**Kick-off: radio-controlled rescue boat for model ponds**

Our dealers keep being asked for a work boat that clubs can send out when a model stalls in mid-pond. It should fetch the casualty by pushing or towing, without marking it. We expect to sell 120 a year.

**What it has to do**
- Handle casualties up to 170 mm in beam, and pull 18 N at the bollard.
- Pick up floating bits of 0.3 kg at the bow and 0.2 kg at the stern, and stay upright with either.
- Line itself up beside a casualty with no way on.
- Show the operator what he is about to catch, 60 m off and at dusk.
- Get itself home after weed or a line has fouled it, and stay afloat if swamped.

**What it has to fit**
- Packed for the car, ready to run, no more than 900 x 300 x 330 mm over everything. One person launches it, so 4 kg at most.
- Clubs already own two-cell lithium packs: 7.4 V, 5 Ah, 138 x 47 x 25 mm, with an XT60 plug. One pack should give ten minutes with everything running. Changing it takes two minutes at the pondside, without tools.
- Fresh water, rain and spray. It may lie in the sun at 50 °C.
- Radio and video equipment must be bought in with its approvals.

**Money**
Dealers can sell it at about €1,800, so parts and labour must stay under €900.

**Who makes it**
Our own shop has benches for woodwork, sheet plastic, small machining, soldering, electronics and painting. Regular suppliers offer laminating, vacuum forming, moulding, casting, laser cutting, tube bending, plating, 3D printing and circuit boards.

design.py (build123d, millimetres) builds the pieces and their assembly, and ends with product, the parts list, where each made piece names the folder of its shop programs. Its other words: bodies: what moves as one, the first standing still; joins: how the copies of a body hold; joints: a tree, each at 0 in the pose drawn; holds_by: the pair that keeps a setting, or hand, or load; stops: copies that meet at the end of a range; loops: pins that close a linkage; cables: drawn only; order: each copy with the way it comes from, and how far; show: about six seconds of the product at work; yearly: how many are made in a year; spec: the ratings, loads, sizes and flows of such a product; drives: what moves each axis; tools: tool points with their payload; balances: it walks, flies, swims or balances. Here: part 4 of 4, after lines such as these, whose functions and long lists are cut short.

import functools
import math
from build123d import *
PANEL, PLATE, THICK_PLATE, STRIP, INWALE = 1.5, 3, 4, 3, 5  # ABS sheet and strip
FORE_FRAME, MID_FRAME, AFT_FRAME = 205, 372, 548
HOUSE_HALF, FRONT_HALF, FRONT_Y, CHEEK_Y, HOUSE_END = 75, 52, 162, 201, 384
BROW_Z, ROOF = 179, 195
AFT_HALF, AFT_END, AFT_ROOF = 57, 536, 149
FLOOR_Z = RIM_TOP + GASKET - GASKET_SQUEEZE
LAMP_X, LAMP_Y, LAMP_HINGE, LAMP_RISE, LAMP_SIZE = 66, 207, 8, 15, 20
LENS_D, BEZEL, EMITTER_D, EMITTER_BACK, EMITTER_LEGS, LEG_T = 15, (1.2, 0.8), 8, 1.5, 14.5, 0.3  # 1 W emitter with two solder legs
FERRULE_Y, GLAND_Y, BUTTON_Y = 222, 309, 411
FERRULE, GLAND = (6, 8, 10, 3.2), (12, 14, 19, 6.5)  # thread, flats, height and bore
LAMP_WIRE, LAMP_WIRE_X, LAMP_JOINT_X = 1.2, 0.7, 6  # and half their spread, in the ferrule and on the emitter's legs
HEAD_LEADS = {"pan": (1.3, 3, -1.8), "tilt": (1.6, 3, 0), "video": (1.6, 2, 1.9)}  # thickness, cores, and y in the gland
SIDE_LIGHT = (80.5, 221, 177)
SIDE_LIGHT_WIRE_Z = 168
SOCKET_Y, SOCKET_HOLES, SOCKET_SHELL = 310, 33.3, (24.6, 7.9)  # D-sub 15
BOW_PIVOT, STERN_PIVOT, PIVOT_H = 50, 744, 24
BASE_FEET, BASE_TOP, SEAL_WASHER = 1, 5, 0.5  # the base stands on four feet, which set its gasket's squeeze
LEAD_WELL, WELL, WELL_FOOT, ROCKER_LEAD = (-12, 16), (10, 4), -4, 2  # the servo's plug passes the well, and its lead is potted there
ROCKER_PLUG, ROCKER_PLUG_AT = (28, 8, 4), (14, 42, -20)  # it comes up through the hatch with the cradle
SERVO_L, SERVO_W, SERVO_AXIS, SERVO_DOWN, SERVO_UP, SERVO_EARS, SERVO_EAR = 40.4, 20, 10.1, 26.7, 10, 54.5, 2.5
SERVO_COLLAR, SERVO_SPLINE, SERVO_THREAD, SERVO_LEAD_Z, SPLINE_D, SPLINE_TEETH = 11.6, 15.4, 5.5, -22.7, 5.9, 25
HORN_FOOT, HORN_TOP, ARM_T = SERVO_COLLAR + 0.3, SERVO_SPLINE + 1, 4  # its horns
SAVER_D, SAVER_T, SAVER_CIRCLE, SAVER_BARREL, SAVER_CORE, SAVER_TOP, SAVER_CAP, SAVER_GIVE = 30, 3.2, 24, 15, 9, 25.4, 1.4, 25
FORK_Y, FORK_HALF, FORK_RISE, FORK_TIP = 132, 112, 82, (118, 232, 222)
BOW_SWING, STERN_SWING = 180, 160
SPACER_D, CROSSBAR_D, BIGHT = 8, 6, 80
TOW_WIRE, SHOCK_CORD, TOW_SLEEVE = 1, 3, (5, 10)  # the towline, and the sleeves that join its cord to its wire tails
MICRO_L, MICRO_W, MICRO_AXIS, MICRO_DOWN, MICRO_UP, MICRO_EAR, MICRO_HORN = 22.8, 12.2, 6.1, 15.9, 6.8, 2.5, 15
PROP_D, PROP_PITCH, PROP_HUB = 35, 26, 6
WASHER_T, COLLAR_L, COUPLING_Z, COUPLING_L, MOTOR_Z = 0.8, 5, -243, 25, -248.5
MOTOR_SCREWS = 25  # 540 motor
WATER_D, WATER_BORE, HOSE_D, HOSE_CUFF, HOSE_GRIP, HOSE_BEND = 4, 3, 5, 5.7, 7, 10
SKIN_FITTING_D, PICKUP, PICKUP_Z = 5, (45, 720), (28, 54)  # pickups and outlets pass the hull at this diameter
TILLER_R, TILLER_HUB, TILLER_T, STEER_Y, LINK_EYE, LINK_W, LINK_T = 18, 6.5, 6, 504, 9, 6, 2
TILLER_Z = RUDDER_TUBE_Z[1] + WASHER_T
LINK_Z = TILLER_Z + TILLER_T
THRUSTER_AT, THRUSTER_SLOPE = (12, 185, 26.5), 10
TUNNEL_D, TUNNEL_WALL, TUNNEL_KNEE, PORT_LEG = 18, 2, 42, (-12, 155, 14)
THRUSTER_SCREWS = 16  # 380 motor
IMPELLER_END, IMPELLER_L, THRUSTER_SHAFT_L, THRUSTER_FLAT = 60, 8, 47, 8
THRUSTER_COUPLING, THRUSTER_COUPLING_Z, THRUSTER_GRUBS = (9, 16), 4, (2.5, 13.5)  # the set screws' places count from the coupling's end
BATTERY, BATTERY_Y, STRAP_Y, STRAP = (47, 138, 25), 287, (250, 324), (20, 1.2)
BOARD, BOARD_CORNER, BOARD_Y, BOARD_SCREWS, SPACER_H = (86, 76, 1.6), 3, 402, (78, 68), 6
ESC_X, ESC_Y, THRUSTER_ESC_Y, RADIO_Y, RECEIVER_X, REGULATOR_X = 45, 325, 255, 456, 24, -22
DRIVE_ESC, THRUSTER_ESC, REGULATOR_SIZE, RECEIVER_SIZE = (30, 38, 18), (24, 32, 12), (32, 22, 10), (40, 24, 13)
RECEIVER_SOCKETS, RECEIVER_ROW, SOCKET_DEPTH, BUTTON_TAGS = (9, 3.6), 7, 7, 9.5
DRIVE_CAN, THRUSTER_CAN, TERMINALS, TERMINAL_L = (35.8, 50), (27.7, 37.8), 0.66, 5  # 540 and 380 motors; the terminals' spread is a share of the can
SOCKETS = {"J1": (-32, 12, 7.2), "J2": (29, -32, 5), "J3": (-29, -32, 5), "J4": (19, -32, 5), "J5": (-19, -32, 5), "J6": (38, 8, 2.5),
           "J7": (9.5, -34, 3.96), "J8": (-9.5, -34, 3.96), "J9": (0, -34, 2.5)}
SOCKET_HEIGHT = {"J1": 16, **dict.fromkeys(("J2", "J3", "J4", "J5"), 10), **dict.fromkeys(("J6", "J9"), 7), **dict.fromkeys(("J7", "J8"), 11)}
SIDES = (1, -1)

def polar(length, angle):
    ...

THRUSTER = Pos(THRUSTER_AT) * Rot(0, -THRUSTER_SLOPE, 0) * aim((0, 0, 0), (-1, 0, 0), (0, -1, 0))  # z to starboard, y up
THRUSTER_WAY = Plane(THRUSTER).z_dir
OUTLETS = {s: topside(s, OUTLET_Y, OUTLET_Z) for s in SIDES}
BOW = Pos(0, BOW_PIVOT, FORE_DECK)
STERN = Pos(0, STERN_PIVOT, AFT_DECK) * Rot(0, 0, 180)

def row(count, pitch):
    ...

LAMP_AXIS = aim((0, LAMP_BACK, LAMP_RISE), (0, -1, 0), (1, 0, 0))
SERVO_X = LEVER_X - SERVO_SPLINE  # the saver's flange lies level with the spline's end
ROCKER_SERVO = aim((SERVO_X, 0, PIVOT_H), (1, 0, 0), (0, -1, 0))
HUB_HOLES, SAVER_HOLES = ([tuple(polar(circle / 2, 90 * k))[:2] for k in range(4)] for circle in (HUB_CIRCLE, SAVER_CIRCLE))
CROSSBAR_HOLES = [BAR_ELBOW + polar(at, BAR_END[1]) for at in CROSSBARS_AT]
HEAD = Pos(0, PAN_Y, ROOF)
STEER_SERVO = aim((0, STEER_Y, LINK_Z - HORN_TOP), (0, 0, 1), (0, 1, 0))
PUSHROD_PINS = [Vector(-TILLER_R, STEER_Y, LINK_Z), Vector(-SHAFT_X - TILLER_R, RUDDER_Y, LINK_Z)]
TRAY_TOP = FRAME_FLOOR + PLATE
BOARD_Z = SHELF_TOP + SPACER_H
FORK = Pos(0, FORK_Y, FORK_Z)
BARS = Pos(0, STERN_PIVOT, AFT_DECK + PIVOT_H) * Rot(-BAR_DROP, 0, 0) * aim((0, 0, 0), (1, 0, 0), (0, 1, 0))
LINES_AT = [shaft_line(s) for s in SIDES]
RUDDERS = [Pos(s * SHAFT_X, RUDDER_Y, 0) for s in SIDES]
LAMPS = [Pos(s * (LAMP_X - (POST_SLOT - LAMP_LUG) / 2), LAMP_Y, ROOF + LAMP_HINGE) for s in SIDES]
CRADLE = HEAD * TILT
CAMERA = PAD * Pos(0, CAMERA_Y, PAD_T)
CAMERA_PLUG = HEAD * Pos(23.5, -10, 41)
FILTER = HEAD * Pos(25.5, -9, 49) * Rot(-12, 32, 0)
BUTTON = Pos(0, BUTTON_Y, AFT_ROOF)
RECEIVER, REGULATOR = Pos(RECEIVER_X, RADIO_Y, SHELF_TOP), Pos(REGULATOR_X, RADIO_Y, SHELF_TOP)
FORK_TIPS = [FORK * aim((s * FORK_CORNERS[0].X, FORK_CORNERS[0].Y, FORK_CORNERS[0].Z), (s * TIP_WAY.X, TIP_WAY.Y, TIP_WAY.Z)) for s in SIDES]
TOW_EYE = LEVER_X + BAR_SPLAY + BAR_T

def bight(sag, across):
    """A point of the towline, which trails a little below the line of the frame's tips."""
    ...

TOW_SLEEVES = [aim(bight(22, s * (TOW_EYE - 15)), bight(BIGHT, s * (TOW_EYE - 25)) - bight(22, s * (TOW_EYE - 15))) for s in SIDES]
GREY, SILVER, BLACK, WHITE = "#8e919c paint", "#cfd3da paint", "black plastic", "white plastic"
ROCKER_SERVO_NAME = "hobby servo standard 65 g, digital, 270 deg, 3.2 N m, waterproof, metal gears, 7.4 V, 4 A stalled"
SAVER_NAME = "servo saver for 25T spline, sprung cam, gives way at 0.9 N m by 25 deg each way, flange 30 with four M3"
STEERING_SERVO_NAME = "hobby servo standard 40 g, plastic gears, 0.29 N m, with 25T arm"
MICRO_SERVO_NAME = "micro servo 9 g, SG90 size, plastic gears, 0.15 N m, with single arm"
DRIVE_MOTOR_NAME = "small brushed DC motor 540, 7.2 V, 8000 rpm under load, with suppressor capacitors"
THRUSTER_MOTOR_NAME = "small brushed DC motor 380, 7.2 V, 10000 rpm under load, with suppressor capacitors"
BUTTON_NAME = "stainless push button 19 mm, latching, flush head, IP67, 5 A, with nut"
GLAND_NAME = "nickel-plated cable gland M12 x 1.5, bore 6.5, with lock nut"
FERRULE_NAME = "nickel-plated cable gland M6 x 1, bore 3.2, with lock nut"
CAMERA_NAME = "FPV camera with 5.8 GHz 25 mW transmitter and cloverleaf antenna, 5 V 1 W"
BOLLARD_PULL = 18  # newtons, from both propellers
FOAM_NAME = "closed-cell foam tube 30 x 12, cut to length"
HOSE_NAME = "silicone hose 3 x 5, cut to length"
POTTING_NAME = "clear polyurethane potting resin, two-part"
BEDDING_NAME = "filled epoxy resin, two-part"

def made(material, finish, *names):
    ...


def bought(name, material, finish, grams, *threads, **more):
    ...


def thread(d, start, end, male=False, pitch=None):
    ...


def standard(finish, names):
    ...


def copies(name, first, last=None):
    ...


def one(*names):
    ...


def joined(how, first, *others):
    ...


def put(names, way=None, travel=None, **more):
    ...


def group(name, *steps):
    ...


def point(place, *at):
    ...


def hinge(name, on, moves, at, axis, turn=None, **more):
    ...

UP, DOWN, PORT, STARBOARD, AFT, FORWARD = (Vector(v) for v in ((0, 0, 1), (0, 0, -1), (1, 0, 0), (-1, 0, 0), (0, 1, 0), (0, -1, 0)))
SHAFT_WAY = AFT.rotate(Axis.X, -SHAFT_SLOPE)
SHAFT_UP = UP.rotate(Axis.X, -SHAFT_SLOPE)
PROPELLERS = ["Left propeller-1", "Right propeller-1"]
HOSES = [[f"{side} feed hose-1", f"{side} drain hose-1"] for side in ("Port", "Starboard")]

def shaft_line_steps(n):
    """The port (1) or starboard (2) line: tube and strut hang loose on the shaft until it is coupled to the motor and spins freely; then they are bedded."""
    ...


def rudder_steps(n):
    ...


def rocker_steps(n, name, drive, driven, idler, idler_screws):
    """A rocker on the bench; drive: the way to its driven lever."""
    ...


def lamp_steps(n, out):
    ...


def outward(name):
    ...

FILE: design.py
# Supply: a 2S lithium pack, 7.4 V, protected at 100 A, feeds the power board through 12 AWG leads and an XT60 plug: 23 A running, 71 A with everything stalled.
#   Relay K1 (80 A) lies in the plus lead. The button on the aft roof closes its coil, so it cuts every drive; loss of signal sets the controllers to neutral.
# 7.4 V switched, each branch behind its own fuse, which passes a start but opens on a fouled screw and leaves the radio and the other shaft alive:
#   F1 and F3 (10 A), J2 and J3: the two 40 A drive controllers, and on to the water-cooled 540 motors (8 A and 9 N of thrust each; 24 A stalled, 16 A if hot);
#   F4 (5 A), J4: the 20 A thruster controller, and on to the 380 motor (3 A, 12 A stalled);
#   F6 and F7 (resettable, hold 1.5 A, trip at 3 A), J7 and J8: the stern and the bow rocker servo (1.3 A with the saver giving way, 4 A stalled),
#     through a 3 A plug under each hatch; J9 brings their signals from the receiver;
#   F5 (3 A), J5: the regulator.
# 6 V from the regulator, 2.5 A at most through its 3 A servo plug: the receiver, the steering servo (1 A stalled), and pan and tilt (0.7 A each).
#   Each servo's potentiometer is inside it; there are no brakes, encoders or fans.
# F2 (1.1 A), J6 and the house plug: the button, two searchlights (80 mA each), two side lights (15 mA each) and the filtered 5 V video supply (0.2 A).
RED, JET, RIBBON = "red rubber", "black rubber", "#c8501e rubber"


def run(d, finish, first, last, *points, cores=1, bodies=()):
    """A lead through points; first, last: the ways that it runs at its ends; bodies: what carries its last points, if not the hull."""
    points = [Vector(p) for p in points]
    ways = [first, *((b - a).normalized() * (c - b).length + (c - b).normalized() * (b - a).length for a, b, c in zip(points, points[1:], points[2:])), last]
    bodies = ["hull"] * (len(points) - len(bodies)) + list(bodies)
    return {"d": d, "finish": finish, "cores": cores,
            "through": [[body, [round(c, 2) for c in p], [round(c, 3) for c in Vector(way).normalized()]] for body, p, way in zip(bodies, points, ways)]}


def servo_lead(d, *path, **more):
    return run(d, RIBBON, *path, cores=3, **more)


def arch(start, end, top, rise=16):
    """The path of a lead that rises from one terminal and drops onto another."""
    start, end = Vector(start), Vector(end)
    a, b = Vector(start.X, start.Y, top), Vector(end.X, end.Y, top)
    rise = min((b - a).length / 2, rise)
    crown = [(a + b) / 2 + (b - a) * math.sin(math.radians(t)) / 2 + DOWN * rise * (1 - math.cos(math.radians(t))) for t in (-90, -45, 0, 45, 90)]
    return UP, DOWN, start, *crown, end


def pad(socket, pin):
    """The mouth of a socket on the board, at a pin."""
    x, y, pitch = SOCKETS[socket]
    return Vector(x, BOARD_Y + y + pin * pitch, BOARD_Z + BOARD[2] + SOCKET_HEIGHT[socket])


def channel(n, way=None, rise=12):
    """The end of a lead in the receiver's n-th socket from port; it bends over from the given way."""
    floor = (RECEIVER * Pos(-row(*RECEIVER_SOCKETS)[n], RECEIVER_ROW, RECEIVER_SIZE[2] - SOCKET_DEPTH)).position
    if way is None:
        return floor
    return floor + UP * (rise + 8) + way * 8, floor + UP * (rise + 5.7) + way * 2.3, floor + UP * rise, floor


DRIVE_OUTLET = Vector(ESC_X, ESC_Y + DRIVE_ESC[1] / 2 - 2.5, TRAY_TOP + DRIVE_ESC[2])
THRUSTER_OUTLET = Vector(ESC_X, THRUSTER_ESC_Y + THRUSTER_ESC[1] / 2 - 2.5, TRAY_TOP + THRUSTER_ESC[2])


def power_leads():
    """Minus and plus from the battery to the board, from the board to the controllers, and from these to the motors."""
    for pin, finish in enumerate((JET, RED)):
        yield run(4.5, finish, *arch((-20, BATTERY_Y + BATTERY[1] / 2 - 5 - 7 * pin, TRAY_TOP + BATTERY[2]), pad("J1", pin), 131 + 7 * pin, 28 + 4 * pin))
        for s, socket, line in zip(SIDES, ("J2", "J3"), LINES_AT):
            yield run(3, finish, *arch((s * (ESC_X - 12 + 5 * pin), DRIVE_OUTLET.Y, DRIVE_OUTLET.Z), pad(socket, pin), 108 + 5 * pin))
            terminal = point(line, s * SIDES[pin] * TERMINALS * DRIVE_CAN[0] / 2, 0, MOTOR_Z - DRIVE_CAN[1] - TERMINAL_L)
            yield run(3, finish, AFT, SHAFT_WAY, (s * (ESC_X + 5 - 16 * pin), ESC_Y + DRIVE_ESC[1] / 2, TRAY_TOP + 11), terminal)
        yield run(2, finish, UP, DOWN, THRUSTER_OUTLET + STARBOARD * (5 + 4 * pin), (36 - 4 * pin, 285, 47), (26 - 3 * pin, 326, 52 + 4 * pin),
                  *arch((20, 350 - 4 * pin, 76), pad("J4", pin), 104 + 4 * pin)[2:])
        terminal = Vector(point(THRUSTER, 0, -SIDES[pin] * TERMINALS * THRUSTER_CAN[0] / 2, -THRUSTER_CAN[1] - TERMINAL_L))
        yield run(2, finish, FORWARD, THRUSTER_WAY, (ESC_X + 4 - 8 * pin, THRUSTER_ESC_Y - THRUSTER_ESC[1] / 2, TRAY_TOP + 6),
                  (58 - 2 * pin, FORE_FRAME + 3, 25 + 12 * pin), terminal + AFT * 9 - THRUSTER_WAY * 8, terminal)
        yield run(2, finish, *arch(pad("J5", pin), point(REGULATOR, 12 - 4 * pin, -8, REGULATOR_SIZE[2]), 116 - 4 * pin))


def rocker_leads():
    """Each servo's own lead, down its well to the plug under the hatch; and from there an extension, with a loop of slack, along the open middle of the hull."""
    (x, y), (middle, row_y, z), half = LEAD_WELL, ROCKER_PLUG_AT, ROCKER_PLUG[0] / 2
    turn = [polar(6.5, angle) for angle in range(0, 181, 45)]
    own = [*((SERVO_X + SERVO_LEAD_Z, -SERVO_AXIS - p.Y, PIVOT_H - 6.5 + p.X) for p in turn), (x - 3, -5, BASE_TOP + 6), (x, y - 7, BASE_TOP + 6.5), (x, y - 2, BASE_TOP + 4.5),
           *((x, y, h) for h in (BASE_TOP - 0.5, 1, WELL_FOOT - 1, WELL_FOOT - 5)), (x - 5, y + 7, z + 2), (x - 7, row_y - 7, z), (x, row_y, z), (middle - half, row_y, z)]
    loop = [(middle + half, row_y, z), (middle + half + 9, row_y - 9, z), (middle + half - 2, row_y - 20, z - 3)]
    for at, out, ahead in ((BOW, PORT, FORWARD), (STERN, STARBOARD, AFT)):
        yield servo_lead(ROCKER_LEAD, ahead, out, *(point(at, *p) for p in own))
    yield servo_lead(ROCKER_LEAD, PORT, DOWN, *(point(BOW, *p) for p in loop), (8, 66, 72), (0, 68, 54), (-4, 88, 44), (-20, 185, 44), (-20, 250, 46), (-14, 300, 46), (-12, 334, 48),
                     *arch((-10, 352, 66), pad("J8", 1), 104)[2:])
    yield servo_lead(ROCKER_LEAD, STARBOARD, DOWN, *(point(STERN, *p) for p in loop), (-8, 718, 57), (4, 696, 56), (14, 668, 72), (18, 640, 74), (24, 530, 74),
                     (22, 484, 62), (9, 452, 57), (9, 372, 56), *arch((10, 354, 72), pad("J7", 1), 104)[2:])


def signal_leads():
    """From controllers, steering servo, board and regulator to the receiver's sockets."""
    yield servo_lead(1.3, UP, DOWN, DRIVE_OUTLET + PORT * 3, (48, 350, 62), (48, 380, 80), (47, 432, 92), *channel(0, FORWARD))
    yield servo_lead(1.3, UP, DOWN, THRUSTER_OUTLET + PORT * 5, (51, 285, 50), (51, 345, 70), (51, 380, 84), (46, 430, 99), *channel(1, FORWARD, 16))
    for k in range(2):  # signal and ground only
        x, y, z = pad("J9", 0.5 + 2 * k)
        yield run(1.3, RIBBON, UP, DOWN, (x, y, z), (x, y, z + 10 - 3 * k), (x + 4, y + 8, z + 19 - 3 * k), (14 - 3 * k, 405, 106 - 3 * k),
                  *channel(4 + k, FORWARD, 16), cores=2)
    yield servo_lead(1.3, UP, DOWN, (-ESC_X - 3, DRIVE_OUTLET.Y, DRIVE_OUTLET.Z), (-48, 350, 62), (-48, 380, 80), (-47, 434, 86), (-32, 455, 90), (0, 454, 96),
                     *channel(6, FORWARD))
    yield servo_lead(1.3, AFT, DOWN, *(point(STEER_SERVO, x, 0, SERVO_LEAD_Z) for x in (SERVO_AXIS, 22)), (9, 533, 36), (17, 522, 46), (15, 494, 66),
                     (channel(7).X, 481, 90), *channel(7, AFT))
    yield servo_lead(2, *arch(point(REGULATOR, 12, 7, REGULATOR_SIZE[2]), channel(8), 102)[:-1], channel(8) + UP * SOCKET_DEPTH, channel(8))


def house_leads():
    """From the board and the receiver to the house plug, and from its socket to button and lights."""
    tail, back = FLOOR_Z - 29, FLOOR_Z + 5
    yield run(3.5, JET, DOWN, DOWN, (-3, SOCKET_Y, tail), (-3, 314, 66), (-2, 327, 57), (0, 340, 68), (2, 342, 102), (14, 358, 124), (34, 400, 124),
              pad("J6", 3.5) + UP * 16, pad("J6", 3.5), cores=8)
    for k in range(2):
        x = 2 + 2.5 * k
        yield servo_lead(1.3, DOWN, DOWN, (x, SOCKET_Y, tail), (x + 1, 313, 76), (x + 2, 322, 70), (x + 4, 331, 78), (x + 6, 334, 108), (x + 13, 352, 133),
                         (x + 19, 400, 132), *channel(3 - k, FORWARD, 22))
    for s, lamp in zip(SIDES, LAMPS):
        yield run(1.2, RED, UP, AFT, (s * 2, SOCKET_Y + 2, back), (s * 3, SOCKET_Y + 12, back + 9), (s * 4, 352, 135), (s * BUTTON_TAGS / 2, 390, AFT_ROOF - 33),
                  (s * BUTTON_TAGS / 2, BUTTON_Y - 1.4, AFT_ROOF - 35))
        for k, finish in zip(SIDES, (RED, JET)):
            dx = LAMP_WIRE_X * k
            x = s * LAMP_X + dx
            yield run(LAMP_WIRE, finish, UP, FORWARD, (s * 8 + dx, SOCKET_Y - 2, back), (s * 22 + dx, 290, 152), (s * 58 + dx, 232, 170),
                      *((x, FERRULE_Y, ROOF + h) for h in (-13, -6, 3, 9, 11)), (x + 2.5 * k, FERRULE_Y - 2.5, ROOF + 19),
                      *(point(lamp * LAMP_AXIS, LAMP_JOINT_X * k, 0, -z) for z in (EMITTER_BACK + 1.5, LEG_T)))
            y, z = SIDE_LIGHT[1] + 0.55 * k, SIDE_LIGHT_WIRE_Z
            yield run(1, finish, UP, UP, (s * 11, SOCKET_Y + 2 + k, back), (s * 26, 292 + k, 146 - k), (s * 54, y + 12 + k, z - 4),
                      *((s * (HOUSE_HALF - dx), y, z) for dx in (7, 3, 0)), (s * SIDE_LIGHT[0] + 1.25 * k, SIDE_LIGHT[1], SIDE_LIGHT[2] - 4))


def head_leads():
    """Up through the gland, and in a loop that lets the head turn."""
    def lead(name, finish, last, *points, bodies):
        d, cores, y = HEAD_LEADS[name]
        riser = [(2 * y, SOCKET_Y - 2, FLOOR_Z + 5), (y, GLAND_Y + y, 160), *((0, GLAND_Y + y, ROOF + z) for z in (-16, -9, -2, 8, GLAND[2], GLAND[2] + 3))]
        return run(d, finish, UP, last, *riser, *points, cores=cores, bodies=bodies)

    yield lead("pan", RIBBON, FORWARD, (-5, GLAND_Y + 3, 231), (-13, GLAND_Y + 3, 239), (-13, GLAND_Y - 6, 238), point(HEAD, -4, 24, 33),
               point(HEAD, 0, MICRO_L - MICRO_AXIS, 31.5), bodies=["yoke"] * 2)
    yield lead("tilt", RIBBON, AFT, (1, GLAND_Y + 6, 240), (6, GLAND_Y + 1, 254), (9, GLAND_Y - 13, 249), point(HEAD, 11, 14, 36), point(HEAD, 12, -12, 30),
               point(HEAD, 12, -33, 26), point(HEAD, 12, -44, 33), point(CRADLE, 11, -25, -2.5), point(CRADLE, 10, MICRO_AXIS - MICRO_L, 0),
               bodies=["yoke"] * 4 + ["camera"] * 2)
    yield lead("video", RED, DOWN, (5, GLAND_Y + 9, 233), (13, GLAND_Y + 11, 250), (20, GLAND_Y - 2, 258), point(CAMERA_PLUG, -1.5, 18, 11),
               point(CAMERA_PLUG, -1.8, 7.5, 10), point(CAMERA_PLUG, -0.5, 1.2, 3), bodies=["yoke"] * 3)
    yield run(1.2, RED, UP, Plane(FILTER).z_dir, point(CAMERA_PLUG, 0.7, -1, 3), point(FILTER, 0, 0, 0), cores=2, bodies=["yoke"] * 2)
    yield run(1.2, RED, UP, FORWARD, point(CAMERA_PLUG, -0.7, -1, 3), point(HEAD, 20, -7, 60), point(HEAD, 12, -3, 68), point(CAMERA, 6, 14, 7),
              point(CAMERA, 6, 7, 6), cores=2, bodies=["yoke"] * 3 + ["camera"] * 2)


def towline():
    """The bight between the towing frame's tips trails in the water, and drops over a casualty's bow, mast or rudder.
    Its middle is shock cord, which takes up a snatch; a wire tail leads each end through its eye."""
    def line(d, finish, first, last, *points):
        return run(d, finish, first, last, *points, bodies=["towing frame"] * len(points))

    ways, ends = [Plane(at).z_dir for at in TOW_SLEEVES], [[point(at, 0, 0, z) for z in (0, TOW_SLEEVE[1] / 3, TOW_SLEEVE[1])] for at in TOW_SLEEVES]
    for s, way, end in zip(SIDES, ways, ends):
        tail = [bight(sag, s * (TOW_EYE + out)) for sag, out in ((0, 4), (0, 0), (0, -5), (11, -12.5))]
        yield line(TOW_WIRE, "stainless steel", STARBOARD * s, way, *tail, *end[:2])
    port, starboard = (bight(BIGHT - 20, s * (TOW_EYE - 24)) for s in SIDES)
    yield line(SHOCK_CORD, JET, ways[0], -ways[1], *ends[0][1:], port, bight(BIGHT, 0), starboard, *ends[1][:0:-1])


CABLES = [*power_leads(), *rocker_leads(), *signal_leads(), *house_leads(), *head_leads(), *towline()]

product = {
    "name": "RC salvage rescue boat",
    "yearly": 120,
    "pieces": {
        **made("ABS", GREY, "Hull", "Foredeck", "Aft deck", "Deck step", "House roof", "House brow", "House front", "House back", "Port cheek", "Starboard cheek",
               "Port side", "Starboard side",
               "Aft house roof", "Aft house back", "Port aft side", "Starboard aft side"),
        **made("ABS", WHITE, "Fore frame", "Mid frame", "Aft frame", "Fore inwale", "Aft inwale", "Bow doubler", "Stern doubler", "Coaming side", "Coaming front",
               "Coaming back", "Coaming rim", "Step strip", "Coaming strip",
               "House floor", "House post", "Corner strip", "Aft corner strip", "Roof strip", "Battery tray", "Battery stop", "Shelf", "Thruster plate"),
        **made("PA12", WHITE, "Motor bed", "Fork cap"),
        **made("PA12", "white paint", "Shaft log", "Stern bed", "Tunnel"),  # epoxy paint closes the pores of prints that keep water out
        **made("PA12", BLACK, "Rocker cradle", "Bow lever", "Idler lever", "Head base", "Port yoke", "Starboard yoke", "Tilt cradle", "Lamp housing", "Rudder blade", "Impeller"),
        **made("PA12", SILVER, "Bow dome", "Stern dome"),
        **made("PA12", GREY, "Port light screen", "Starboard light screen"),
        **made("acrylic", "#15171a plastic", "Window pane", "Aft window pane"),
        **made("acrylic", "clear", "Camera cover"),
        **made("foam", "white foam", "Bow float", "Forepeak float", "Side float", "Stern float", "Outer float", "Camera pad"),  # closed-cell EVA
        **made("foam", "black foam", "House gasket"),  # semi-closed EPDM foam: 5 kPa, or 18 N against the magnets' 80 N
        **made("foam", "black foam", "Rocker gasket"),  # closed-cell EPDM sponge: 50 kPa
        **made("rubber EPDM", "black rubber", "Rocker buffer"),  # 80 Shore A
        **made("aluminium 5052-H32", "aluminium", "Port side bar", "Starboard side bar", "Motor mount", "Tiller", "Tie bar", "Pushrod"),
        **made("aluminium 6061-T6", "aluminium", "Frame spacer", "Crossbar", "Lamp post"),
        **made("aluminium 6061-T4", "aluminium", "Fork core"),
        **made("stainless steel 316", "stainless steel", "Prop shaft", "Rudder stock", "Thruster shaft"),
        **made("stainless steel 303", "stainless steel", "Idler hub"),
        **made("brass C360", "brass", "Idler bush", "Tube bush", "Greaser", "Strut boss", "Rudder tube", "Seal housing", "Water outlet"),
        **made("brass C260", "brass", "Stuffing tube", "Strut leg", "Water pickup"),
        **made("FR4", "green", "Power board"),
        "Rocker servo": bought(ROCKER_SERVO_NAME, "pa6, glass-filled", BLACK, 63.8),
        "Rocker servo output": bought(ROCKER_SERVO_NAME, "steel", "steel", 1.2, thread(3, (0, 0, SERVO_SPLINE), (0, 0, SERVO_SPLINE - SERVO_THREAD))),
        "Saver hub": bought(SAVER_NAME, "stainless steel 304", "stainless steel", 5.3),
        "Saver flange": bought(SAVER_NAME, "aluminium", "black anodised aluminium", 7.8,
                               *(thread(3, (*at, SERVO_SPLINE), (*at, SERVO_SPLINE - SAVER_T)) for at in SAVER_HOLES)),
        "Steering servo": bought(STEERING_SERVO_NAME, "pa6, glass-filled", BLACK, 46),
        "Steering servo output": bought(STEERING_SERVO_NAME, "pom", WHITE, 1, thread(3, (0, 0, SERVO_SPLINE), (0, 0, SERVO_SPLINE - SERVO_THREAD))),
        "Arm horn": bought(STEERING_SERVO_NAME, "aluminium", "aluminium", 2, thread(3, (0, TILLER_R, HORN_TOP), (0, TILLER_R, HORN_TOP - ARM_T))),
        "Micro servo": bought(MICRO_SERVO_NAME, "pa6, glass-filled", "#1f2f9a plastic", 8.3),
        "Micro servo output": bought(MICRO_SERVO_NAME, "pom", WHITE, 0.9, thread(2, (0, 0, 13.8), (0, 0, 9))),
        "Drive motor": bought(DRIVE_MOTOR_NAME, "steel", "zinc steel", 158, *(thread(3, (x, 0, 0), (x, 0, -4)) for x in row(2, MOTOR_SCREWS))),
        "Drive motor shaft": bought(DRIVE_MOTOR_NAME, "steel", "steel", 2),
        "Thruster motor": bought(THRUSTER_MOTOR_NAME, "steel", "zinc steel", 70, *(thread(2.5, (x, 0, 0), (x, 0, -4)) for x in row(2, THRUSTER_SCREWS))),
        "Thruster motor shaft": bought(THRUSTER_MOTOR_NAME, "steel", "steel", 1),
        "Coupling": bought("flexible beam coupling 14 x 25, bores 3.175 and 4", "aluminium", "aluminium", 9,
                           *(thread(3, (0, -7, z), (0, -1.5, z)) for z in (4, COUPLING_L - 4))),
        "Thruster coupling": bought("flexible beam coupling 9 x 16, relieved, bores 2.3 and 4", "aluminium", "aluminium", 2,
                                    *(thread(3, (0, -4.5, z), (0, -1.1, z)) for z in THRUSTER_GRUBS)),
        "Collar": bought("shaft collar 4 x 9 x 5", "brass", "nickel-plated", 2, thread(3, (0, -4.5, COLLAR_L / 2), (0, -1.5, COLLAR_L / 2))),
        "Left propeller": bought("model propeller 35 mm, three blades, left hand, M4", "brass", "brass", 11, thread(4, (0, 0, -PROP_HUB), (0, 0, 5))),
        "Right propeller": bought("model propeller 35 mm, three blades, right hand, M4", "brass", "brass", 11, thread(4, (0, 0, -PROP_HUB), (0, 0, 5))),
        "Lip seal": bought("rotary shaft seal 4 x 10 x 4, nbr", "rubber NBR", "black rubber", 0.4),
        "Cooling coil": bought("water cooling coil for 540 motor, aluminium tube 4 x 0.5 with barbed ends, springs on over heat paste", "aluminium", "aluminium", 11),
        **{f"{side} {kind} hose": bought(HOSE_NAME, "silicone", "#9fc4e8 rubber", grams, flexible=True, tube=HOSE_D)
           for side in ("Port", "Starboard") for kind, grams in (("feed", 4.8), ("drain", 1.2))},
        "Hose tie": bought("cable tie 2.5 x 100, nylon, 80 N", "pa66", WHITE, 0.15, flexible=True),
        **{name: bought(POTTING_NAME, "resin", "clear", grams)
           for name, grams in (("Gland potting", 0.3), ("Ferrule potting", 0.05), ("Lamp potting", 0.2), ("Rocker potting", 0.25))},
        **{name: bought(BEDDING_NAME, "resin", "#d8d2b8 plastic", grams) for name, grams in (("Tube bedding", 1.2), ("Strut bedding", 0.5))},
        "Rocker plug": bought("servo extension plug and socket, 3 poles, keyed and latched, 3 A, 5 A for 10 s", "PA6", BLACK, 1),
        "Thrust washer": bought("ptfe washer M4, 4.3 x 8 x 0.8", "PTFE", WHITE, 0.1),
        "Link screw": bought("shoulder screw 4 x 2.5, M3, stainless", "stainless steel 304", "stainless steel", 1.2, thread(3, (0, 0, 0), (0, 0, -4), True)),
        "Wire stop": bought("crimp stop sleeve 4.5 x 4 for wire rope of 1 mm", "aluminium", "aluminium", 0.2),
        "Tow sleeve": bought("crimp sleeve 5 x 10, joins shock cord of 3 mm to wire rope of 1 mm", "aluminium", "aluminium", 0.3),
        "Board spacer": bought("round spacer M3 x 6, bore 3.2, outside 6, nylon", "PA6", WHITE, 0.2),
        "Battery": bought("lithium polymer pack 2S, 7.4 V, 5 Ah, 30C, with 100 A protection, thermistor and XT60 lead", "lithium polymer", "#20242c plastic", 280),
        "Battery strap": bought("hook-and-loop strap 20 mm, with self-adhesive patch", "fabric", "black fabric", 3, flexible=True),
        "Drive controller": bought("brushed motor speed controller, reversing, waterproof, no BEC, 7.4 V 40 A", "aluminium", "red anodised aluminium", 40),
        "Thruster controller": bought("brushed motor speed controller, reversing, waterproof, no BEC, 7.4 V 20 A", "aluminium", "red anodised aluminium", 20),
        "Regulator": bought("switching voltage regulator module (BEC), 7.4 V to 6 V, 8 A", "plastic", "blue plastic", 16),
        "Receiver": bought("radio control receiver 2.4 GHz, 8 channels, 6 V", "plastic", BLACK, 14),
        "House socket": bought("D-sub 15 panel socket, shrouded crimp contacts, 5 A", "steel", "nickel-plated", 8),
        "House plug": bought("D-sub 15 plug with hood, 5 A", "plastic", "grey plastic", 14),
        "Camera": bought(CAMERA_NAME, "plastic", BLACK, 5),
        "Antenna": bought(CAMERA_NAME, "steel", "stainless steel", 0.6),
        "Camera plug": bought("JST RCY plug and socket, 2 poles, 3 A", "PA6", "red plastic", 0.6),
        "Sleeved filter": bought("filter capacitor 470 uF 16 V in heat-shrink sleeve", "plastic", BLACK, 2),
        "Lamp lens": bought("LED collimator lens 15 mm, 15 deg", "acrylic", "clear", 1),
        "Lamp LED": bought("white power LED emitter 8 mm with two solder legs, 3 V, run at 0.25 W", "copper", "nickel-plated", 0.5),
        "Red LED": {"bought": "LED 5", "finish": "red plastic"},
        "Green LED": {"bought": "LED 5", "finish": "#35d08a plastic"},
        "Button": bought(BUTTON_NAME, "stainless steel 304", "stainless steel", 21.6, thread(19, (0, 0, 0), (0, 0, -16), True, 1)),
        "Button cap": bought(BUTTON_NAME, "stainless steel 304", "stainless steel", 3.6),
        "Button nut": bought(BUTTON_NAME, "brass", "nickel-plated", 4.2, thread(19, (0, 0, -PANEL), (0, 0, -PANEL - 3), False, 1)),
        "Gland": bought(GLAND_NAME, "brass", "nickel-plated", 14.8, thread(12, (0, 0, 0), (0, 0, -6), True, 1.5)),
        "Gland nut": bought(GLAND_NAME, "brass", "nickel-plated", 1.5, thread(12, (0, 0, -PANEL), (0, 0, -PANEL - 2.8), False, 1.5)),
        "Ferrule": bought(FERRULE_NAME, "brass", "nickel-plated", 3.5, thread(6, (0, 0, 0), (0, 0, -6), True)),
        "Ferrule nut": bought(FERRULE_NAME, "brass", "nickel-plated", 0.6, thread(6, (0, 0, -PANEL), (0, 0, -PANEL - 2.5))),
        "Port foam arm": bought(FOAM_NAME, "foam", "#f4f4f6 foam", 6),
        "Starboard foam arm": bought(FOAM_NAME, "foam", "#f4f4f6 foam", 6),
        "Middle foam": bought(FOAM_NAME, "foam", "#f4f4f6 foam", 1),
        **standard("stainless steel", {
            **{f"Screw M3x{n}": f"ISO7380 M3x{n}" for n in (5, 6, 8, 12, 25)}, **{f"Screw M2x{n}": f"ISO7045 M2x{n}" for n in (6, 8)},
            "Screw M2.5x6": "ISO7380 M2.5x6", "Grease plug": "ISO7380 M4x6",
            "Set screw M3x3": "ISO4026 M3x3", "Set screw M3x5": "ISO4026 M3x5", "Nut M2": "ISO4032 M2", "Nut M4": "ISO4032 M4", "Rudder pin": "ISO2338 1.5x6",
            "Socket screw": "ISO7380 M3x8", "Socket nut": "ISO10511 M3", "Thruster screw": "ISO7380 M3x8", "Saver screw": "ISO7380 M3x6",
            "Tapping screw": "TAPPING 2.9x9.5", "Servo screw": "TAPPING 3.5x9.5", "Yoke screw": "TAPPING 2.2x16", "Micro servo screw": "TAPPING 2.2x9.5"}),
        "Sealing washer": {"bought": "NYLON M3"},
        "Insert": {"bought": "INSERT M3x4"},
        "Magnet": {"bought": "MAGNET 10x3"},
        "O-ring": {"bought": "ORING 4x1.5"},
    },
    "bodies": {
        "hull": ["Hull-1"],  # with the house, which lifts off its magnets for the battery, and the searchlights, which are aimed by hand
        **{f"{end} horn": [f"{name}-{n}" for name in ("Rocker servo output", "Saver hub", "Screw M3x6")] for n, end in ((1, "bow"), (2, "stern"))},
        "fork": [*one("Saver flange", "Bow lever", "Idler lever", "Idler hub", "Fork core", "Middle foam", "Port foam arm", "Starboard foam arm"),
                 *copies("Saver screw", 1, 4), *copies("Screw M3x8", 1, 4), *copies("Insert", 9, 10), *copies("Screw M3x25", 1, 2), *copies("Fork cap", 1, 2)],
        "towing frame": [*one("Saver flange-2", "Idler hub-2", "Port side bar", "Starboard side bar", "Frame spacer"), *copies("Saver screw", 5, 8),
                         *copies("Screw M3x6", 4, 7), *copies("Crossbar", 1, 2), *copies("Screw M3x8", 5, 10), *copies("Wire stop", 1, 2), *copies("Tow sleeve", 1, 2)],
        "yoke": [*one("Micro servo", "Port yoke", "Starboard yoke", "Micro servo output-2", "Screw M2x8-7", "Camera plug", "Sleeved filter"),
                 *copies("Yoke screw", 1, 2)],
        "camera": [*one("Micro servo-2", "Tilt cradle", "Camera pad", "Camera", "Antenna"), *copies("Micro servo screw", 1, 2)],
        **{f"{side} shaft": [f"{name}-{n}" for name in ("Prop shaft", "Collar", "Set screw M3x3", "Coupling", "Drive motor shaft")]
           + [PROPELLERS[n - 1], f"Nut M4-{n + 2}", *copies("Set screw M3x5", 2 * n - 1, 2 * n), *copies("Thrust washer", 2 * n - 1, 2 * n)]
           for n, side in ((1, "port"), (2, "starboard"))},
        "impeller": [*one("Impeller", "Thruster shaft", "Thruster coupling", "Thruster motor shaft"), *copies("Set screw M3x3", 3, 4)],
        "steering arm": one("Steering servo output", "Arm horn", "Screw M3x6-3", "Link screw-3"),
        "pushrod": ["Pushrod-1"],
        "port rudder": one("Rudder stock", "Rudder blade", "Rudder pin", "Tiller", "Set screw M3x5-5", "Link screw-1"),
        "starboard rudder": one("Rudder stock-2", "Rudder blade-2", "Rudder pin-2", "Tiller-2", "Set screw M3x5-6", "Link screw-2", "Link screw-4"),
        "tie bar": ["Tie bar-1"],
        "button": ["Button cap-1"],
    },

    "joins": [
        # Glue is epoxy in the hull, solvent cement between ABS panels, and contact adhesive on foam.
        *joined("glue", "Hull", "Fore frame", "Mid frame", "Aft frame", *copies("Fore inwale", 1, 2), *copies("Aft inwale", 1, 2),
                "Foredeck", "Aft deck", "Motor bed", "Shaft log", "Stern bed", "Tunnel", *copies("Water outlet", 1, 2), *copies("Outer float", 1, 4)),
        *joined("glue", "Motor bed", "Mid frame"),
        # The shell's upright seams are cemented, those between thin panels over a strip
        *[join for n in (1, 2) for join in (
            *joined("glue", f"Deck step-{n}", "Hull", f"Coaming side-{n}"), *joined("glue", f"Coaming side-{n}", "Coaming front", "Coaming back"),
            *joined("glue", f"Step strip-{n}", f"Deck step-{n}", "Hull"), *joined("glue", f"Step strip-{n + 2}", f"Deck step-{n}", f"Coaming side-{n}"),
            *joined("glue", f"Coaming strip-{n}", f"Coaming side-{n}", "Coaming back"))],
        *joined("glue", "Foredeck", "Bow doubler", *copies("Fore inwale", 1, 2), *copies("Deck step", 1, 2), *copies("Coaming side", 1, 2), "Coaming front"),
        *joined("glue", "Aft deck", "Stern doubler", *copies("Aft inwale", 1, 2), *copies("Deck step", 1, 2), *copies("Coaming side", 1, 2), "Coaming back"),
        *joined("glue", "Coaming rim", *copies("Coaming side", 1, 2), "Coaming front", "Coaming back", "House gasket", *copies("Magnet", 1, 4)),
        *joined("glue", "Bow float", "Bow doubler", "Forepeak float"), *joined("glue", "Stern float", "Aft frame"),
        *joined("glue", "Fore frame", *copies("Side float", 1, 2)), *joined("glue", "Mid frame", *copies("Side float", 1, 2)),
        *joined("glue", "Battery tray", "Fore frame", "Mid frame", *copies("Battery stop", 1, 2), *copies("Battery strap", 1, 2)),
        *joined("glue", "Battery tray", *copies("Drive controller", 1, 2), "Thruster controller"),  # foam tape
        *joined("glue", "Shelf", "Receiver", "Regulator"),  # foam tape
        *joined("tie", "Battery", *copies("Battery strap", 1, 2)),  # closed by hook and loop
        *joined("glue", "House roof", "House brow", "House back", "Port side", "Starboard side"),
        *joined("glue", "House brow", "House front", "Port cheek", "Starboard cheek"),
        *joined("glue", "Port cheek", "House front", "Port side"), *joined("glue", "Starboard cheek", "House front", "Starboard side"),
        *joined("glue", "House back", "Port side", "Starboard side", "Aft house roof", "Port aft side", "Starboard aft side"),
        *joined("glue", "Aft house roof", "Aft house back", "Port aft side", "Starboard aft side"),
        *joined("glue", "House floor", "House front", "Port cheek", "Starboard cheek", "Port side", "Starboard side", "Port aft side", "Starboard aft side",
                "Aft house back", *copies("Magnet", 5, 8), *copies("House post", 1, 2)),
        *[join for n, side in ((1, "Port"), (2, "Starboard")) for join in (
            *joined("glue", f"Corner strip-{n}", f"{side} side", "House back"), *joined("glue", f"Roof strip-{n}", f"{side} side", "House roof"),
            *joined("glue", f"Aft corner strip-{2 * n - 1}", f"{side} aft side", "House back"),
            *joined("glue", f"Aft corner strip-{2 * n}", f"{side} aft side", "Aft house back"),
            *joined("glue", f"Roof strip-{n + 2}", f"{side} aft side", "Aft house roof"))],
        *[[f"Magnet-{n}", f"Magnet-{n + 4}", "magnet"] for n in range(1, 5)],
        *joined("glue", "House front", "Window pane-1"), *joined("glue", "Port side", "Window pane-2", "Port light screen", "House post-1"),
        *joined("glue", "Starboard side", "Window pane-3", "Starboard light screen", "House post-2"),
        *joined("glue", "Port aft side", "Aft window pane-1"), *joined("glue", "Starboard aft side", "Aft window pane-2"),
        *joined("glue", "Port light screen", "Red LED"), *joined("glue", "Starboard light screen", "Green LED"),
        *joined("glue", "Camera pad", "Tilt cradle", "Camera"),
        *joined("glue", "Fork core", "Port foam arm", "Starboard foam arm", "Middle foam"),
        *joined("glue", "Port foam arm", "Fork cap-1"), *joined("glue", "Starboard foam arm", "Fork cap-2"),
        *joined("glue", "Impeller", "Thruster shaft"), *joined("glue", "Tunnel", "Seal housing"), *joined("press", "Lip seal", "Seal housing"),
        *joined("glue", "Gland", "Gland potting"),
        *joined("glue", "House roof", "Camera cover"),  # silicone, which is cut to reach the head
        *joined("press", "House plug", "House socket"),  # plugged in, and held by its shell and contacts
        # The knurled inserts are melted in with a hot tip
        *joined("press", "Foredeck", *copies("Insert", 1, 4)), *joined("press", "Bow doubler", *copies("Insert", 1, 4)),
        *joined("press", "Aft deck", *copies("Insert", 5, 8)), *joined("press", "Stern doubler", *copies("Insert", 5, 8)),
        *joined("press", "Bow lever", "Insert-9"), *joined("press", "Idler lever", "Insert-10"), *joined("press", "Motor bed", *copies("Insert", 11, 17)),
        *joined("press", "Tunnel", *copies("Insert", 18, 19)), *joined("press", "Shelf", *copies("Insert", 20, 23)),
        # Medium thread locker, on what turns or shakes; a key undoes it
        *joined("glue", "Tiller-1", "Link screw-1", "Set screw M3x5-5"), *joined("glue", "Tiller-2", "Link screw-2", "Link screw-4", "Set screw M3x5-6"),
        *joined("glue", "Arm horn", "Link screw-3"), *joined("glue", "Thruster coupling", *copies("Set screw M3x3", 3, 4)),
        *joined("glue", "Thruster motor", *copies("Screw M2.5x6", 1, 2)),
        *joined("glue", "Saver flange-1", *copies("Saver screw", 1, 4)), *joined("glue", "Idler hub-1", *copies("Screw M3x8", 1, 4)),
        *joined("glue", "Saver flange-2", *copies("Saver screw", 5, 8)), *joined("glue", "Idler hub-2", *copies("Screw M3x6", 4, 7)),
        *joined("glue", "Frame spacer", *copies("Screw M3x8", 5, 6)),
        *[join for n in (1, 2) for join in (
            *joined("glue", f"Prop shaft-{n}", f"Nut M4-{n + 2}", PROPELLERS[n - 1]), *joined("glue", f"Collar-{n}", f"Set screw M3x3-{n}"),
            *joined("glue", f"Coupling-{n}", *copies("Set screw M3x5", 2 * n - 1, 2 * n)), *joined("glue", f"Drive motor-{n}", *copies("Screw M3x5", 2 * n - 1, 2 * n)),
            *joined("glue", f"Rocker servo output-{n}", f"Screw M3x6-{n}"), *joined("glue", f"Crossbar-{n}", *copies("Screw M3x8", 5 + 2 * n, 6 + 2 * n)))],
        # Epoxy and soft solder
        *[join for n in (1, 2) for join in (
            *joined("glue", f"Rocker cradle-{n}", f"Idler bush-{n}", f"Rocker potting-{n}", *copies("Rocker buffer", 2 * n - 1, 2 * n)),
            *joined("glue", f"Lamp housing-{n}", f"Lamp lens-{n}", f"Lamp LED-{n}", f"Lamp potting-{n}"), *joined("glue", f"Ferrule-{n}", f"Ferrule potting-{n}"),
            *joined("solder", f"Stuffing tube-{n}", *copies("Tube bush", 2 * n - 1, 2 * n), f"Greaser-{n}"),
            *joined("solder", f"Strut boss-{n}", f"Strut leg-{n}"),
            *joined("glue", f"Tube bedding-{n}", "Shaft log", f"Stuffing tube-{n}"), *joined("glue", f"Strut bedding-{n}", "Stern bed", f"Strut leg-{n}"),
            *joined("glue", "Stern bed", f"Rudder tube-{n}", f"Water pickup-{n}"),
            *joined("glue", f"Rudder blade-{n}", f"Rudder stock-{n}", f"Rudder pin-{n}"))],
        # Each coil springs onto its motor; the hoses are pushed over their barbs and tied
        *[join for n, (feed, drain) in enumerate(HOSES, 1) for join in (
            *joined("press", f"Cooling coil-{n}", f"Drive motor-{n}"),
            *joined("press", feed, f"Water pickup-{n}", f"Cooling coil-{n}"), *joined("press", drain, f"Cooling coil-{n}", f"Water outlet-{n}"),
            *joined("tie", feed, *copies("Hose tie", 4 * n - 3, 4 * n - 2)), *joined("tie", drain, *copies("Hose tie", 4 * n - 1, 4 * n)))],
    ],
    "joints": [
        hinge("bow rocker", "hull", "bow horn", point(BOW, 0, 0, PIVOT_H), PORT, [0, BOW_SWING]),
        hinge("stern rocker", "hull", "stern horn", point(STERN, 0, 0, PIVOT_H), PORT, [0, STERN_SWING]),
        *(hinge(f"{end} saver", f"{end} horn", moves, point(at * ROCKER_SERVO, 0, 0, SAVER_TOP - SAVER_CAP), PORT, [-SAVER_GIVE, SAVER_GIVE], after={f"{end} rocker": swing / 2},
                holds_by=[f"Saver hub-{n}", f"Saver flange-{n}"])
          for n, end, moves, at, swing in ((1, "bow", "fork", BOW, BOW_SWING), (2, "stern", "towing frame", STERN, STERN_SWING))),
        hinge("pan", "hull", "yoke", point(HEAD, 0, 0, 0), UP, [-90, 90]),
        hinge("tilt", "yoke", "camera", point(CRADLE, 0, 0, 0), PORT, [-40, 40]),
        hinge("port propeller", "hull", "port shaft", point(LINES_AT[0], 0, 0, 0), SHAFT_WAY),
        hinge("starboard propeller", "hull", "starboard shaft", point(LINES_AT[1], 0, 0, 0), SHAFT_WAY),
        hinge("thruster", "hull", "impeller", THRUSTER_AT, -THRUSTER_WAY),
        hinge("steering", "hull", "steering arm", point(STEER_SERVO, 0, 0, HORN_TOP), UP, [-35, 35]),
        hinge("pushrod", "steering arm", "pushrod", PUSHROD_PINS[0], UP),
        hinge("port rudder", "hull", "port rudder", point(RUDDERS[0], 0, 0, TILLER_Z), UP),
        hinge("tie bar", "port rudder", "tie bar", point(RUDDERS[0], 0, TILLER_R, LINK_Z), UP),
        hinge("starboard rudder", "hull", "starboard rudder", point(RUDDERS[1], 0, 0, TILLER_Z), UP),
        {"name": "button", "type": "slide", "on": "hull", "moves": "button", "at": point(BUTTON, 0, 0, 2), "axis": list(DOWN), "range": [0, 2.5],
         "holds_by": ["Button cap-1", "Button-1"]},
    ],
    "stops": [{"joint": "bow rocker", "at": BOW_SWING, "between": ["Bow lever-1", "Rocker buffer-1"]},
              {"joint": "stern rocker", "at": 0, "between": ["Starboard side bar-1", "Rocker buffer-3"]},
              *({"joint": f"{end} saver", "at": s * SAVER_GIVE, "between": [f"Saver flange-{n}", f"Saver hub-{n}"]} for n, end in ((1, "bow"), (2, "stern")) for s in SIDES)],
    "loops": [{"between": ["pushrod", "starboard rudder"], "at": list(PUSHROD_PINS[1]), "axis": list(UP)},
              {"between": ["tie bar", "starboard rudder"], "at": point(RUDDERS[1], 0, TILLER_R, LINK_Z), "axis": list(UP)}],
    "drives": [
        {"joint": "bow rocker", "by": ["Rocker servo-1", "Rocker servo output-1"], "rated": 1.06, "peak": 3.2, "speed": 90},
        {"joint": "stern rocker", "by": ["Rocker servo-2", "Rocker servo output-2"], "rated": 1.06, "peak": 3.2, "speed": 90},
        {"joint": "pan", "by": ["Micro servo output-1", "Micro servo-1"], "rated": 0.05, "peak": 0.15, "speed": 500},
        {"joint": "tilt", "by": ["Micro servo output-2", "Micro servo-2"], "rated": 0.05, "peak": 0.15, "speed": 500},
        {"joint": "port propeller", "by": ["Drive motor-1", "Drive motor shaft-1"], "rated": 0.04, "peak": 0.14, "speed": 48000},
        {"joint": "starboard propeller", "by": ["Drive motor-2", "Drive motor shaft-2"], "rated": 0.04, "peak": 0.14, "speed": 48000},
        {"joint": "thruster", "by": ["Thruster motor-1", "Thruster motor shaft-1"], "rated": 0.008, "peak": 0.06, "speed": 60000},
        {"joint": "steering", "by": ["Steering servo-1", "Steering servo output-1"], "rated": 0.1, "peak": 0.29, "speed": 375},
    ],
    "tools": [{"on": "Fork core-1", "at": [0, *FORK_TIP[1:]], "payload_kg": 0.3}, {"on": "Crossbar-2", "at": point(BARS, *CROSSBAR_HOLES[1]), "payload_kg": 0.2}],
    "balances": True,  # it swims
    "cables": CABLES,
    "order": [
        put("Hull"),
        group("thruster drive", put(one("Thruster motor", "Thruster motor shaft")), put("Thruster plate", THRUSTER_WAY, 15),
              put(copies("Screw M2.5x6", 1, 2), THRUSTER_WAY, 15), put("Thruster coupling", THRUSTER_WAY, 15),
              put("Thruster shaft", THRUSTER_WAY, 15), put(copies("Set screw M3x3", 3, 4), -Plane(THRUSTER).y_dir, 20)),
        group("seal", put("Seal housing"), put("Lip seal", -THRUSTER_WAY, 10)),
        group("thruster", put("Tunnel"), put(copies("Insert", 18, 19), -THRUSTER_WAY, 10), put("@seal", -THRUSTER_WAY, 40),
              put("@thruster drive", path=[-THRUSTER_WAY * (IMPELLER_END + 2), AFT * 40]), put(copies("Thruster screw", 1, 2), -THRUSTER_WAY, 60), put("Impeller", THRUSTER_WAY, 40)),
        put("@thruster", UP, 120),
        group("motor bed", put("Motor bed"), put(copies("Insert", 11, 14), SHAFT_UP, 10), put(copies("Insert", 15, 17), UP, 10)),
        put("@motor bed", UP, 120), put(one("Fore frame", "Mid frame", "Aft frame"), UP, 120), put(one("Shaft log", "Stern bed"), UP, 100),
        put(copies("Water pickup", 1, 2), UP, 100),
        *(put(f"Water outlet-{n}", path=[Plane(at).z_dir * 10, UP * 60]) for n, at in enumerate(OUTLETS.values(), 1)),
        *shaft_line_steps(1), *shaft_line_steps(2), *rudder_steps(1), *rudder_steps(2),
        put("Stern float", UP, 60),
        put(one("Steering servo", "Steering servo output", "Arm horn"), UP, 80), put(copies("Servo screw", 9, 12), UP, 60), put("Screw M3x6-3", UP, 40),
        put(one("Tie bar", "Pushrod"), UP, 40), put(copies("Link screw", 1, 4), UP, 40),
        put("Battery tray", UP, 100), put([*copies("Battery stop", 1, 2), *copies("Drive controller", 1, 2), "Thruster controller-1"], UP, 100),
        put(copies("Side float", 1, 2), UP, 70),
        group("shelf", put("Shelf"), put(copies("Insert", 20, 23), UP, 10), put(one("Receiver", "Regulator"), UP, 20)),
        put("@shelf", UP, 50), put(copies("Screw M3x8", 11, 13), UP, 40), put(copies("Board spacer", 1, 4), UP, 40), put("Power board", UP, 40),
        put(copies("Screw M3x12", 9, 12), UP, 40),
        put([*copies("Fore inwale", 1, 2), *copies("Aft inwale", 1, 2)], UP, 40),
        group("aft deck", put("Stern doubler"), put("Aft deck", UP, 10), put(copies("Insert", 5, 8), UP, 10)),
        group("foredeck", put("Bow doubler"), put("Foredeck", UP, 10), put(copies("Insert", 1, 4), UP, 10), put("Bow float", DOWN, 30), put("Forepeak float", DOWN, 30)),
        put("@aft deck", UP, 40), put(copies("Deck step", 1, 2), UP, 40), put(copies("Step strip", 1, 2), UP, 40), put("@foredeck", UP, 70),
        group("coaming", put("Coaming rim"), put(copies("Coaming side", 1, 2), DOWN, 40), put(one("Coaming front", "Coaming back"), DOWN, 40),
              put(copies("Coaming strip", 1, 2), DOWN, 40), put(copies("Magnet", 1, 4), UP, 10), put("House gasket", UP, 10)),
        put("@coaming", UP, 50), put(copies("Step strip", 3, 4), UP, 50),
        put(copies("Outer float", 1, 2), PORT, 50), put(copies("Outer float", 3, 4), STARBOARD, 50),
        group("port lever", put("Bow lever"), put("Insert-9", DOWN, 10)), group("starboard lever", put("Idler lever"), put("Insert-10", DOWN, 10)),
        *rocker_steps(1, "bow rocker", PORT, "@port lever", "@starboard lever", copies("Screw M3x8", 1, 4)),
        put("Bow dome", UP, 60), put(copies("Tapping screw", 1, 2), path=[AFT * 15, UP * 50]),
        group("fork", put("Fork core"), put("Middle foam", along="Fork core-1"), put("Port foam arm", along="Fork core-1"),
              put("Starboard foam arm", along="Fork core-1"),
              *(put(f"Fork cap-{n}", Plane(at).z_dir, 20) for n, at in enumerate(FORK_TIPS, 1))),
        put("@fork", path=[AFT * 15, UP * 50]), put(copies("Screw M3x25", 1, 2), UP, 40),
        *rocker_steps(2, "stern rocker", STARBOARD, "Starboard side bar", "Port side bar", copies("Screw M3x6", 4, 7)),
        put(["Frame spacer-1", *copies("Crossbar", 1, 2)], UP, 80), put([f"Screw M3x8-{n}" for n in (5, 7, 9)], PORT, 20),
        put([f"Screw M3x8-{n}" for n in (6, 8, 10)], STARBOARD, 20), put("Wire stop-1", PORT, 10), put("Wire stop-2", STARBOARD, 10),
        put(copies("Tow sleeve", 1, 2), AFT, 20),
        put("Stern dome", UP, 60), put(copies("Tapping screw", 3, 4), UP, 60),
        put("Battery", UP, 120), put(copies("Battery strap", 1, 2), in_place="threaded"),  # they lie in the tray, and are closed over the battery
        group("pan base", put("Head base"), put(one("Micro servo", "Micro servo output"), UP, 20), put("Screw M2x6-1", DOWN, 15)),
        group("tilt unit", put("Tilt cradle"), put(one("Micro servo-2", "Micro servo output-2"), STARBOARD, 35),
              put(copies("Micro servo screw", 1, 2), STARBOARD, 25),
              put("Starboard yoke", STARBOARD, 30), put("Screw M2x8-7", STARBOARD, 15), put("Camera pad", UP, 20), put(one("Camera", "Antenna"), UP, 20)),
        group("floor", put("House floor"), put(copies("Magnet", 5, 8), DOWN, 10), put("House socket", DOWN, 15), put(copies("Socket screw", 1, 2), UP, 15),
              put(copies("Socket nut", 1, 2), DOWN, 15)),
        group("roof", put("House roof"), put("Gland", UP, 15), put("Gland nut", DOWN, 15), *lamp_steps(1, PORT), *lamp_steps(2, STARBOARD),
              put("@pan base", UP, 30), put(copies("Screw M2x8", 3, 6), UP, 50), put(copies("Nut M2", 3, 6), DOWN, 15),
              put("@tilt unit", STARBOARD, 30), put("Port yoke", PORT, 30), put(copies("Yoke screw", 1, 2), PORT, 25),
              put(one("Camera plug", "Sleeved filter"), PORT, 20), put("Gland potting", in_place="poured"),
              put("Camera cover", UP, 120)),
        group("aft roof", put("Aft house roof"), put(one("Button", "Button cap"), UP, 45), put("Button nut", DOWN, 40)),
        group("house", put("@floor"),
              *(put(name, outward(face), 20) for name, face in (
                  ("Port side", "port side"), ("Starboard side", "starboard side"), ("Port cheek", "port cheek"), ("Starboard cheek", "starboard cheek"),
                  ("House front", "front"))),
              put("House back", UP, 120), put("Port aft side", PORT, 30), put("Starboard aft side", STARBOARD, 30), put("Aft house back", AFT, 20),
              put([*copies("Corner strip", 1, 2), *copies("Aft corner strip", 1, 4)], UP, 80),
              put([*copies("Window pane", 1, 3), *copies("Aft window pane", 1, 2)], UP, 40), put(copies("Roof strip", 1, 4), UP, 20),
              put("Port light screen", PORT, 15), put("Starboard light screen", STARBOARD, 15), put(one("Red LED", "Green LED"), UP, 30),
              put("@roof", UP, 30), put("House brow", outward("brow"), 20), put("@aft roof", UP, 60),
              put(copies("House post", 1, 2), DOWN, 50), put("House plug", DOWN, 50)),
        put("@house", UP, 170),
    ],
    "show": [
        {"move": {"port propeller": 720, "starboard propeller": -720, "steering": 35, "pan": 70, "stern rocker": STERN_SWING}, "seconds": 1.5},
        {"light": True, "seconds": 0.3},
        {"move": {"port propeller": 1440, "starboard propeller": -1440, "thruster": 720, "steering": -35, "pan": -70, "tilt": -25}, "seconds": 1.2},
        {"move": {"port propeller": 2160, "starboard propeller": -2160, "thruster": 1440, "steering": 0, "pan": 0, "tilt": 25, "bow rocker": BOW_SWING}, "seconds": 1.8},
        {"move": {"port propeller": 2880, "starboard propeller": -2880, "tilt": 0, "bow rocker": 0, "stern rocker": 0}, "seconds": 1.8},
    ],
    "spec": {
        "grams": 3200,
        "volts": 7.4,
        "loads": [{"on": "Crossbar-2", "newtons": BOLLARD_PULL, "way": list(AFT)},
                  {"on": "Fork core-1", "newtons": BOLLARD_PULL, "way": list(FORWARD), "at": point(FORK, FORK_HALF, 0, FORK_RISE)}],
        "flows": [{"of": "water", "bar": 0.05, "in": point(THRUSTER, 0, 6, IMPELLER_END + 2), "out": list(Vector(PORT_LEG) + PORT * 35), "bore": 4},
                  *({"of": "water", "bar": 0.1, "in": [s * PICKUP[0], PICKUP[1], PICKUP_Z[0] + WATER_D], "out": point(OUTLETS[s], 0, 0, 2), "bore": 2.5}
                    for s in SIDES)],
    },
}
